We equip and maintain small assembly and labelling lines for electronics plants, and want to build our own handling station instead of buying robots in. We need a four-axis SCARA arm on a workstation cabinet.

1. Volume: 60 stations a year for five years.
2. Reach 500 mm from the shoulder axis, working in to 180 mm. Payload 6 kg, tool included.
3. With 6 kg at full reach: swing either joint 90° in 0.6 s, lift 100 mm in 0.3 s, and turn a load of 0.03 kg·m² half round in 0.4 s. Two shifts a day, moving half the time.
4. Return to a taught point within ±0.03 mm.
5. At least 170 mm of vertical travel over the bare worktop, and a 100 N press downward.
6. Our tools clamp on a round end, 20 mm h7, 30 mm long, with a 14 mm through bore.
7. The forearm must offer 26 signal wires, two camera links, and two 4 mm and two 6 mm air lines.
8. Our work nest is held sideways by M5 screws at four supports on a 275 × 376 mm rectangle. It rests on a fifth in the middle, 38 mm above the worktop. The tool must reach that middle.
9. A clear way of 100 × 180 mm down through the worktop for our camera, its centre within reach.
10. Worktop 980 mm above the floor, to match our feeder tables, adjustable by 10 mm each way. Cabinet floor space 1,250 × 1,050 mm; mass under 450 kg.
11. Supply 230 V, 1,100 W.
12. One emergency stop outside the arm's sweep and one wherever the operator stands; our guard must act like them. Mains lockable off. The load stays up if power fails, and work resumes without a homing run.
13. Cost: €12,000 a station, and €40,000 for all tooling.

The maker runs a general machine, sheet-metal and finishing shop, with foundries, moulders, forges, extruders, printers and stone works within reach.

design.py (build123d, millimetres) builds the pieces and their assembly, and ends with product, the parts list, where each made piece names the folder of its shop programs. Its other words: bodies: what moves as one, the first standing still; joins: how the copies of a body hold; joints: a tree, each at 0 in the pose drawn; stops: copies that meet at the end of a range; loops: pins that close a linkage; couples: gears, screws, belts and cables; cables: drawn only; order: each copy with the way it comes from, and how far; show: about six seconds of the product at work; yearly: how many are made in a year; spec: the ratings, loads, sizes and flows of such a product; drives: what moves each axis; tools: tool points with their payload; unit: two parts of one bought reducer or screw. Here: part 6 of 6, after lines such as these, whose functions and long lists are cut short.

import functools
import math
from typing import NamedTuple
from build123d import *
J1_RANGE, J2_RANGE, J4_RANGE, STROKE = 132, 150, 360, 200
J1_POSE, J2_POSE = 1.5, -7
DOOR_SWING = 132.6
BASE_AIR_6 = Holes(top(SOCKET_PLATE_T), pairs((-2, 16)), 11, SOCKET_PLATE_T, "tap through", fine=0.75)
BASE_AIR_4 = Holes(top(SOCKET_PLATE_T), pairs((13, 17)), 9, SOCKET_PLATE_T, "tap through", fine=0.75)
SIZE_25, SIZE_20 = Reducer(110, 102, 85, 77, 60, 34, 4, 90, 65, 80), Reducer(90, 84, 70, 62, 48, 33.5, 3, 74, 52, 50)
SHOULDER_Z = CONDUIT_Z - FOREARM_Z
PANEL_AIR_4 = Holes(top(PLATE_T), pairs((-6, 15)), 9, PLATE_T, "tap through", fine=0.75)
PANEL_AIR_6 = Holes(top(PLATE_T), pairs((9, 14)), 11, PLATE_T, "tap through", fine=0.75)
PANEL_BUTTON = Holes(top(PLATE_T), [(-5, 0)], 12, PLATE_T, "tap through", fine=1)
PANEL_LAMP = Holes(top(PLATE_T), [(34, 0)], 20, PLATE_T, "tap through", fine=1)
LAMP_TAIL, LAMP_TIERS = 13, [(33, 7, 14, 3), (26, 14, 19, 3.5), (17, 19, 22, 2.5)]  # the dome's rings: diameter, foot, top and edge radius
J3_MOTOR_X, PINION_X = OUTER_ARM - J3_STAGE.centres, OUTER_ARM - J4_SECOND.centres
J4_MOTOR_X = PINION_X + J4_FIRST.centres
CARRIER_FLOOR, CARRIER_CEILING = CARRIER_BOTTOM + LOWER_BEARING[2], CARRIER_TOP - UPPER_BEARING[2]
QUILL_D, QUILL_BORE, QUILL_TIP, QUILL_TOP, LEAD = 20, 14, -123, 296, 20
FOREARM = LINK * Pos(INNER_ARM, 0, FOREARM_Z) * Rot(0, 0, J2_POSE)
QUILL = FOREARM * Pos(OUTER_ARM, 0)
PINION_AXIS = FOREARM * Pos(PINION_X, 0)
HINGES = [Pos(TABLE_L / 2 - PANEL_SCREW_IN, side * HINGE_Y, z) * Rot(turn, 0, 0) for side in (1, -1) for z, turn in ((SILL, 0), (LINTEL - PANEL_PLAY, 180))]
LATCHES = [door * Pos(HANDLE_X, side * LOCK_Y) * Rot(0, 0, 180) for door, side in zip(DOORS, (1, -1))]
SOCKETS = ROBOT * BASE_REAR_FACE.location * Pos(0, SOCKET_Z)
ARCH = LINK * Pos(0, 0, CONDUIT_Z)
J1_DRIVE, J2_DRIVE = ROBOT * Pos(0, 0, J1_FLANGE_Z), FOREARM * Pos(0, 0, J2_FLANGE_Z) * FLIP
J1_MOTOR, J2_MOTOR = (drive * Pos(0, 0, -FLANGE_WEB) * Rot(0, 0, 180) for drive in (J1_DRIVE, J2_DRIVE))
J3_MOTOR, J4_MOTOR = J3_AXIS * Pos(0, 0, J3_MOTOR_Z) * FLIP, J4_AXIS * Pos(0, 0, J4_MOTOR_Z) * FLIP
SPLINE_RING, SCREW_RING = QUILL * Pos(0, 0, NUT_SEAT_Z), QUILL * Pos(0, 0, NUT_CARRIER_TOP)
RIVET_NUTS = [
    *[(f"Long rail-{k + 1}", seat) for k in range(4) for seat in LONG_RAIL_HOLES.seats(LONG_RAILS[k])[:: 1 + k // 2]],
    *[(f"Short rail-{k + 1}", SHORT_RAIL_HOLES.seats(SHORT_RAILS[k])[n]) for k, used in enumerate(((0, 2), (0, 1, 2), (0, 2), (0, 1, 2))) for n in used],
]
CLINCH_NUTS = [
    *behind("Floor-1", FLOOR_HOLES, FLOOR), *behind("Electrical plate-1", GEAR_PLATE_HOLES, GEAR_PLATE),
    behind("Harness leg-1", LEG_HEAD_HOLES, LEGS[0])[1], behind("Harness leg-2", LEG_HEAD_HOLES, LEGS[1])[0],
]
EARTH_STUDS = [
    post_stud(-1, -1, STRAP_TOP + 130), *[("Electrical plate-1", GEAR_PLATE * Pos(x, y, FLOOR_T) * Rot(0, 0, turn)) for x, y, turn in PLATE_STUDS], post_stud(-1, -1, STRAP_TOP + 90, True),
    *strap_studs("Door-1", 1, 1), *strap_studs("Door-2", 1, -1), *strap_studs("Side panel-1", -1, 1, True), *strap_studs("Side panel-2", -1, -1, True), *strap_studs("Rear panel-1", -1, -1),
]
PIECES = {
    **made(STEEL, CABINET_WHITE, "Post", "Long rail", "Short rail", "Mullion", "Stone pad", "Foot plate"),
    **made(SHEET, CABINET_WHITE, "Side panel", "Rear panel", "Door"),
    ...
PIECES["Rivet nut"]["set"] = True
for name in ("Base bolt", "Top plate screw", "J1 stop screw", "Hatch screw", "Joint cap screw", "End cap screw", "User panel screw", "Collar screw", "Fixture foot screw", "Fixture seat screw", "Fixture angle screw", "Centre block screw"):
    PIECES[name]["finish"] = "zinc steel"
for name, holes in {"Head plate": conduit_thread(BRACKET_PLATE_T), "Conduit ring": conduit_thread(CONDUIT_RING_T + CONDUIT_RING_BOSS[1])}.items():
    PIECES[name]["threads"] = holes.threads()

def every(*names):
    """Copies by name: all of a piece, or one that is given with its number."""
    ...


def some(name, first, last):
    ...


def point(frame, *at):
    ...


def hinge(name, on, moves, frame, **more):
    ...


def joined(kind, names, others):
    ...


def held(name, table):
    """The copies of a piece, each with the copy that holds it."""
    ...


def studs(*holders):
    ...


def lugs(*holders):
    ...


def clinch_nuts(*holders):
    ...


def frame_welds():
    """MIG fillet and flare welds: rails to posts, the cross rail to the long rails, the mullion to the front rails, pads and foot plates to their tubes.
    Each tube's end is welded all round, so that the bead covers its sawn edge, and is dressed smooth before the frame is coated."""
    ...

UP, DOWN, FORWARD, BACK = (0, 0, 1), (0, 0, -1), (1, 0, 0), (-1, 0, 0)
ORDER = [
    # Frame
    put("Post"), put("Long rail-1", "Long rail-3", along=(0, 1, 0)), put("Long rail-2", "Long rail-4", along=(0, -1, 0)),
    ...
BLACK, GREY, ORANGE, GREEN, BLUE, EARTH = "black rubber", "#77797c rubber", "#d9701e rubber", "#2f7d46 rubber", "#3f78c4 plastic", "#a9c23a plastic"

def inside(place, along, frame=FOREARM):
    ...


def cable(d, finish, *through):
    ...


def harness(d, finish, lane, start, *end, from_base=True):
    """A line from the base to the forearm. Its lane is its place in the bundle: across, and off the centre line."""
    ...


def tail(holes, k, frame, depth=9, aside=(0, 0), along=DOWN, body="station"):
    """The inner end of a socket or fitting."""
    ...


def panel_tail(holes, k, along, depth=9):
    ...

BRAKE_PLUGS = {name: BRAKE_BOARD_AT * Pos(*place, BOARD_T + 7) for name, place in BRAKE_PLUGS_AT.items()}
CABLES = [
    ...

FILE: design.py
    *[
        harness(d, BLUE, lanes[k], tail(start, k, SOCKETS), inside((22, (y - 3) * side, 174), (1, 0.4 * side, 0)), inside((62, y * side, 178), FORWARD), panel_tail(end, k, (1, 0, 0.8)))
        for d, y, lanes, start, end in ((4, 14, ((-0.2, 2.9), (-3.8, 1.2)), BASE_AIR_4, PANEL_AIR_4), (6, 20, ((8.8, 0.9), (-8.8, 0.9)), BASE_AIR_6, PANEL_AIR_6)) for k, side in enumerate((1, -1))
    ],
    cable(3, BLACK, inside((0, 0, 0), UP, BRAKE_PLUGS["J3 brake"]), inside((16, 6, 150), (1, 0, 0.6)), inside((41, 28, 157), (0.6, 0.7, -0.3)), inside((J3_MOTOR_X - 6, 34, 137), (1, 0, -0.6))),
    cable(
        3, BLACK, inside((0, 0, 0), UP, BRAKE_PLUGS["J4 brake"]), inside((14, -10, 138), (0.8, -1, 0)), inside((48, -34, 133), (1, -0.25, -0.1)), inside((88, -34, 128), (1, 0.2, -0.1)),
        inside((112, -27, 125), (1, 0.2, -0.15)), inside((J4_MOTOR_X - 6, -24, 120), (1, 0, -0.1)),
    ),
    cable(2.4, BLACK, inside((0, 0, 0), UP, BRAKE_PLUGS["panel"]), inside((26, 4, 156), UP), inside((55, 5, 176), FORWARD), panel_tail(PANEL_BUTTON, 0, (1, 0, 1))),

    cable(2.4, BLACK, inside((0, 0, 0), UP, BRAKE_PLUGS["panel"]), inside((28, -8, 150), (0.5, -0.7, 0.6)), inside((68, -31, 165), FORWARD), inside((104, -14, 165), (1, 0.7, 0)), panel_tail(PANEL_LAMP, 0, (0.6, 0.2, 1), LAMP_TAIL)),
]

product = {
    "name": "SCARA arm on workstation cabinet",
    "yearly": 60,
    "pieces": PIECES,
    "bodies": {
        "station": every("Granite"),
        "right door": every("Door-1", "Handle-1", *studs("Door-1"), *lugs("Door-1")),
        "left door": every("Door-2", "Handle-2", *studs("Door-2"), *lugs("Door-2")),
        "right latch": every("Latch barrel-1", "Latch tongue-1", "Latch screw-1"),
        "left latch": every("Latch barrel-2", "Latch tongue-2", "Latch screw-2"),
        "shoulder rotor": every("J1 rotor", "J1 wave generator", "Motor key-1", "Generator washer-1", "Generator screw-1"),
        "inner link": every(
            "Inner link", "J1 circular spline", "J2 circular spline", "J1 link O-ring", "J2 link O-ring", "J1 output screw", "J2 output screw", "Joint cap", "Joint cap screw", "End cap", "End cap screw",
            "J1 clamp ring", "J2 clamp ring", "J1 stop bolt", "J2 stop", "J2 stop screw", "J2 buffer", "Grease plug",
        ),
        "conduit": every("Conduit", "Elbow"),  # the flexible conduit swings with the inner link as one stiff arch
        "forearm": every(
            "Chassis", "J2 flange", "J2 flange screw", "J2 flange O-ring", "Shaft seal-2", "J2 motor", "J2 encoder", "J2 motor screw", "J2 flexspline", "J2 ring screw", "J2 stop bolt",
            "Forearm cover", "Cover insert", "Cover pillar", "Cover screw", "Skirt screw", "Rear cover", "Rear cover screw", "Nose cover", "Nose cover screw", "User panel", "Panel insert", "User panel screw", "D-sub-2", *some("Screw lock", 3, 4),
            *some("Camera socket", 3, 4), *some("Air fitting 4", 3, 4), *some("Air fitting 6", 3, 4), "Brake button", "Lamp base", "Lamp dome",
            "Harness leg", "Leg screw", *clinch_nuts("Harness leg"), "Earth screw-2", every("Earth lug")[-1], "Earth lock washer-2",
            "Harness saddle", "Saddle screw", "Harness grip-2", "Harness cap-2", *some("Harness cap screw", 3, 4),
            "Brake board", "Brake board standoff", "Brake board screw", "Conduit ring", "Conduit ring screw", "Swivel-2",
            "J3 pillar", "J3 motor plate", "J3 plate washer", "J3 plate screw", "J3 motor", "J3 brake", "J3 encoder", "J3 motor screw", "J3 belt",
            "J4 pillar", "J4 motor plate", "J4 plate washer", "J4 plate screw", "J4 motor", "J4 brake", "J4 encoder", "J4 motor washer", "J4 motor screw", "J4 first belt", "J4 second belt",
            "Bearing carrier", "Carrier washer", "Carrier screw", "Upper outer ring", "Lower outer ring", "Retainer washer", "Retainer screw",
            "Nut carrier", "Nut carrier screw", "Screw nut bearing", "Nut flange screw", "Spline nut bearing", "Spline flange screw",
        ),
        "elbow rotor": every("J2 rotor", "J2 wave generator", "Motor key-2", "Generator washer-2", "Generator screw-2"),
        "spline nut": every("Spline nut", "Spline pulley", "Spline pulley screw", "Stop sleeve"),
        "quill": every("Quill", "Stop collar", "Collar screw"),
        "screw nut": every("Screw nut", "Screw pulley", "Screw pulley screw"),
        "lift rotor": every("J3 rotor", "J3 motor pulley", "Motor key-3", "J3 set screw"),
        "countershaft": every("Pinion shaft", "J4 wheel", "Wheel key", "Wheel washer", "Wheel screw", "Upper inner ring", "Lower inner ring"),
        "roll rotor": every("J4 rotor", "J4 motor pulley", "J4 set screw"),
    },
    "joins": [
        *frame_welds(),
        *[[*pair, kind] for name, table, kind in (("Earth stud", EARTH_STUDS, "weld"), ("Rivet nut", RIVET_NUTS, "stake"), ("Clinch nut", CLINCH_NUTS, "press")) for pair in held(name, table)],
        *joined("glue", ["Small insert", "Large insert", "Lifting insert", "Dowel bush"], ["Granite"]),
        *joined("glue", ["J1 buffer"], ["J1 stop"]),
        *joined("glue", ["J2 buffer"], ["J2 stop"]),
        *joined("snap", ["Handle", "Breaker"], ["Door", "DIN rail"]),
        *joined("magnet", ["Stop box magnet"], ["Rear panel"]),
        *joined("press", ["Stone plug", "Fixture bush", "Shaft seal"], ["Granite", "Fixture seat", "J1 flange", "J2 flange"]),  # bought plugs, seals and dowels are drawn without their oversize
        *joined("press", ["Cable grommet", "Base grip"], ["Granite", "Base housing"]),
        *joined("press", ["Dowel"], ["Dowel bush", *["Adapter plate"] * 2, *["Base housing"] * 2]),
        *joined("press", ["Battery standoff"], ["Battery hatch"]),
        *joined("press", ["Brake board standoff"], ["Harness leg-1"]),
        *joined("press", ["Cover insert", "Panel insert"], ["Forearm cover"]),  # knurled and melted in
        *joined("press", ["Upper inner ring", "Lower inner ring"], ["Pinion shaft"]),  # the k5 journals are drawn at their nominal size
        *joined("press", ["Stop sleeve"], ["Spline nut"]),
        *joined("clamp", ["Stop collar"], ["Quill"]),
        *joined("clamp", ["Harness cap"], ["Harness grip"]),
    ],
    "joints": [
        hinge("J1", "station", "inner link", J1_DRIVE * Pos(0, 0, 13), range=[-J1_RANGE - J1_POSE, J1_RANGE - J1_POSE]),
        hinge("J2", "inner link", "forearm", J2_DRIVE * Pos(0, 0, 13), range=[-J2_RANGE - J2_POSE, J2_RANGE - J2_POSE]),
        hinge("J4", "forearm", "spline nut", SPLINE_RING, range=[-J4_RANGE, J4_RANGE]),
        # The whole stroke is free over the opening and beside the table. Over the stone the bare quill would touch 8 before the end, so the controller stops it short there.
        {"name": "J3", "type": "slide", "on": "spline nut", "moves": "quill", "at": point(SPLINE_RING, 0, 0, 0), "axis": [0, 0, 1], "range": [-STROKE, 0]},
        hinge("J1 motor", "station", "shoulder rotor", J1_MOTOR),
        hinge("J2 motor", "forearm", "elbow rotor", J2_MOTOR),
        hinge("screw nut", "forearm", "screw nut", SCREW_RING),
        hinge("J3 motor", "forearm", "lift rotor", J3_MOTOR),
        hinge("countershaft", "forearm", "countershaft", PINION_AXIS * Pos(0, 0, CARRIER_CEILING)),
        hinge("J4 motor", "forearm", "roll rotor", J4_MOTOR),
        hinge("conduit swivel", "station", "conduit", ARCH),
        hinge("right door", "station", "right door", HINGES[0], range=[0, DOOR_SWING], after={"right latch": 90}, holds_by=["Latch tongue-1", "Mullion-1"]),
        hinge("left door", "station", "left door", HINGES[2], range=[-DOOR_SWING, 0], after={"left latch": 90}, holds_by=["Latch tongue-2", "Mullion-1"]),
        hinge("right latch", "right door", "right latch", LATCHES[0], axis=list(FORWARD), range=[0, 90], holds_by=["Handle-1", "Latch barrel-1"]),
        hinge("left latch", "left door", "left latch", LATCHES[1], axis=list(BACK), range=[0, 90], holds_by=["Handle-2", "Latch barrel-2"]),
    ],
    "loops": [{"between": ["conduit", "forearm"], "at": point(FOREARM, 0, 0, SHOULDER_Z), "axis": [0, 0, 1]}],
    "stops": [
        {"joint": "right door", "at": 0, "between": ["Door-1", "Mullion-1"]},
        {"joint": "right door", "at": DOOR_SWING, "between": ["Door-1", "Post-1"]},
        {"joint": "left door", "at": 0, "between": ["Door-2", "Mullion-1"]},
        {"joint": "left door", "at": -DOOR_SWING, "between": ["Door-2", "Post-2"]},
    ],
    "couples": [
        {"follows": "J1 motor", "drive": "J1", "ratio": SIZE_25.ratio + 1, "between": ["J1 wave generator-1", "J1 circular spline-1"], "unit": True},
        {"follows": "J2 motor", "drive": "J2", "ratio": -SIZE_20.ratio - 1, "between": ["J2 wave generator-1", "J2 circular spline-1"], "unit": True},
        # The screw nut also turns with J4, one turn for one, so that the quill keeps its height; here it follows J3 alone
        {"follows": "screw nut", "drive": "J3", "ratio": -360 / LEAD, "between": ["Screw nut-1", "Quill-1"], "unit": True},
        {"follows": "J3 motor", "drive": "screw nut", "between": ["J3 motor pulley-1", "Screw pulley-1"], "belt": "J3 belt-1"},
        {"follows": "countershaft", "drive": "J4", "between": ["Pinion shaft-1", "Spline pulley-1"], "belt": "J4 second belt-1"},
        {"follows": "J4 motor", "drive": "countershaft", "between": ["J4 motor pulley-1", "J4 wheel-1"], "belt": "J4 first belt-1"},
    ],
    # J1 and J2 are rated by their reducers; J3 and J4 by their motors and belts, 1.2:1 and 13.5:1, less a tenth and 6% for losses.
    # The quill would screw itself down through a held screw nut, so both nuts are braked: 6.7 kg gives 0.21 N m at J4, whose brake holds 4.3.
    # The drives limit each peak: J1 and J2 to what the reducers bear, J4 to what its second belt bears.
    "drives": [
        {"joint": "J1", "by": ["J1 motor-1", "J1 rotor-1"], "rated": 63, "peak": 137, "speed": 375},
        {"joint": "J2", "by": ["J2 motor-1", "J2 rotor-1"], "rated": 25, "peak": 56, "speed": 600},
        {"joint": "J3", "by": ["J3 motor-1", "J3 rotor-1"], "rated": 215, "peak": 640, "speed": 1100, "brake": True, "with": "J4"},
        {"joint": "J4", "by": ["J4 motor-1", "J4 rotor-1"], "rated": 4, "peak": 8, "speed": 2000, "brake": True},
    ],
    "tools": [{"on": "Quill-1", "at": point(QUILL, 0, 0, QUILL_TIP), "payload_kg": 6}],
    "cables": CABLES,
    "order": ORDER,
    "show": [
        {"move": {"J1": -62, "J2": -62, "J4": 90}, "seconds": 1},
        {"move": {"J3": -175}, "seconds": 0.5},
        {"move": {"J3": 0}, "seconds": 0.5},
        {"move": {"J1": -22, "J2": -112, "J4": 0}, "seconds": 0.8},
        {"move": {"J1": -70, "J2": 75, "J4": -200}, "seconds": 1.1},
        {"move": {"J3": -140}, "seconds": 0.5},
        {"move": {"J3": 0}, "seconds": 0.5},
        {"move": {"J1": 0, "J2": 0, "J4": 0}, "seconds": 1},
    ],
    # The arm weighs 19 kg; granite, cabinet, controller and fixtures are estimated at 370 kg.
    "spec": {"grams": 389000, "volts": 230, "watts": 1100},
}
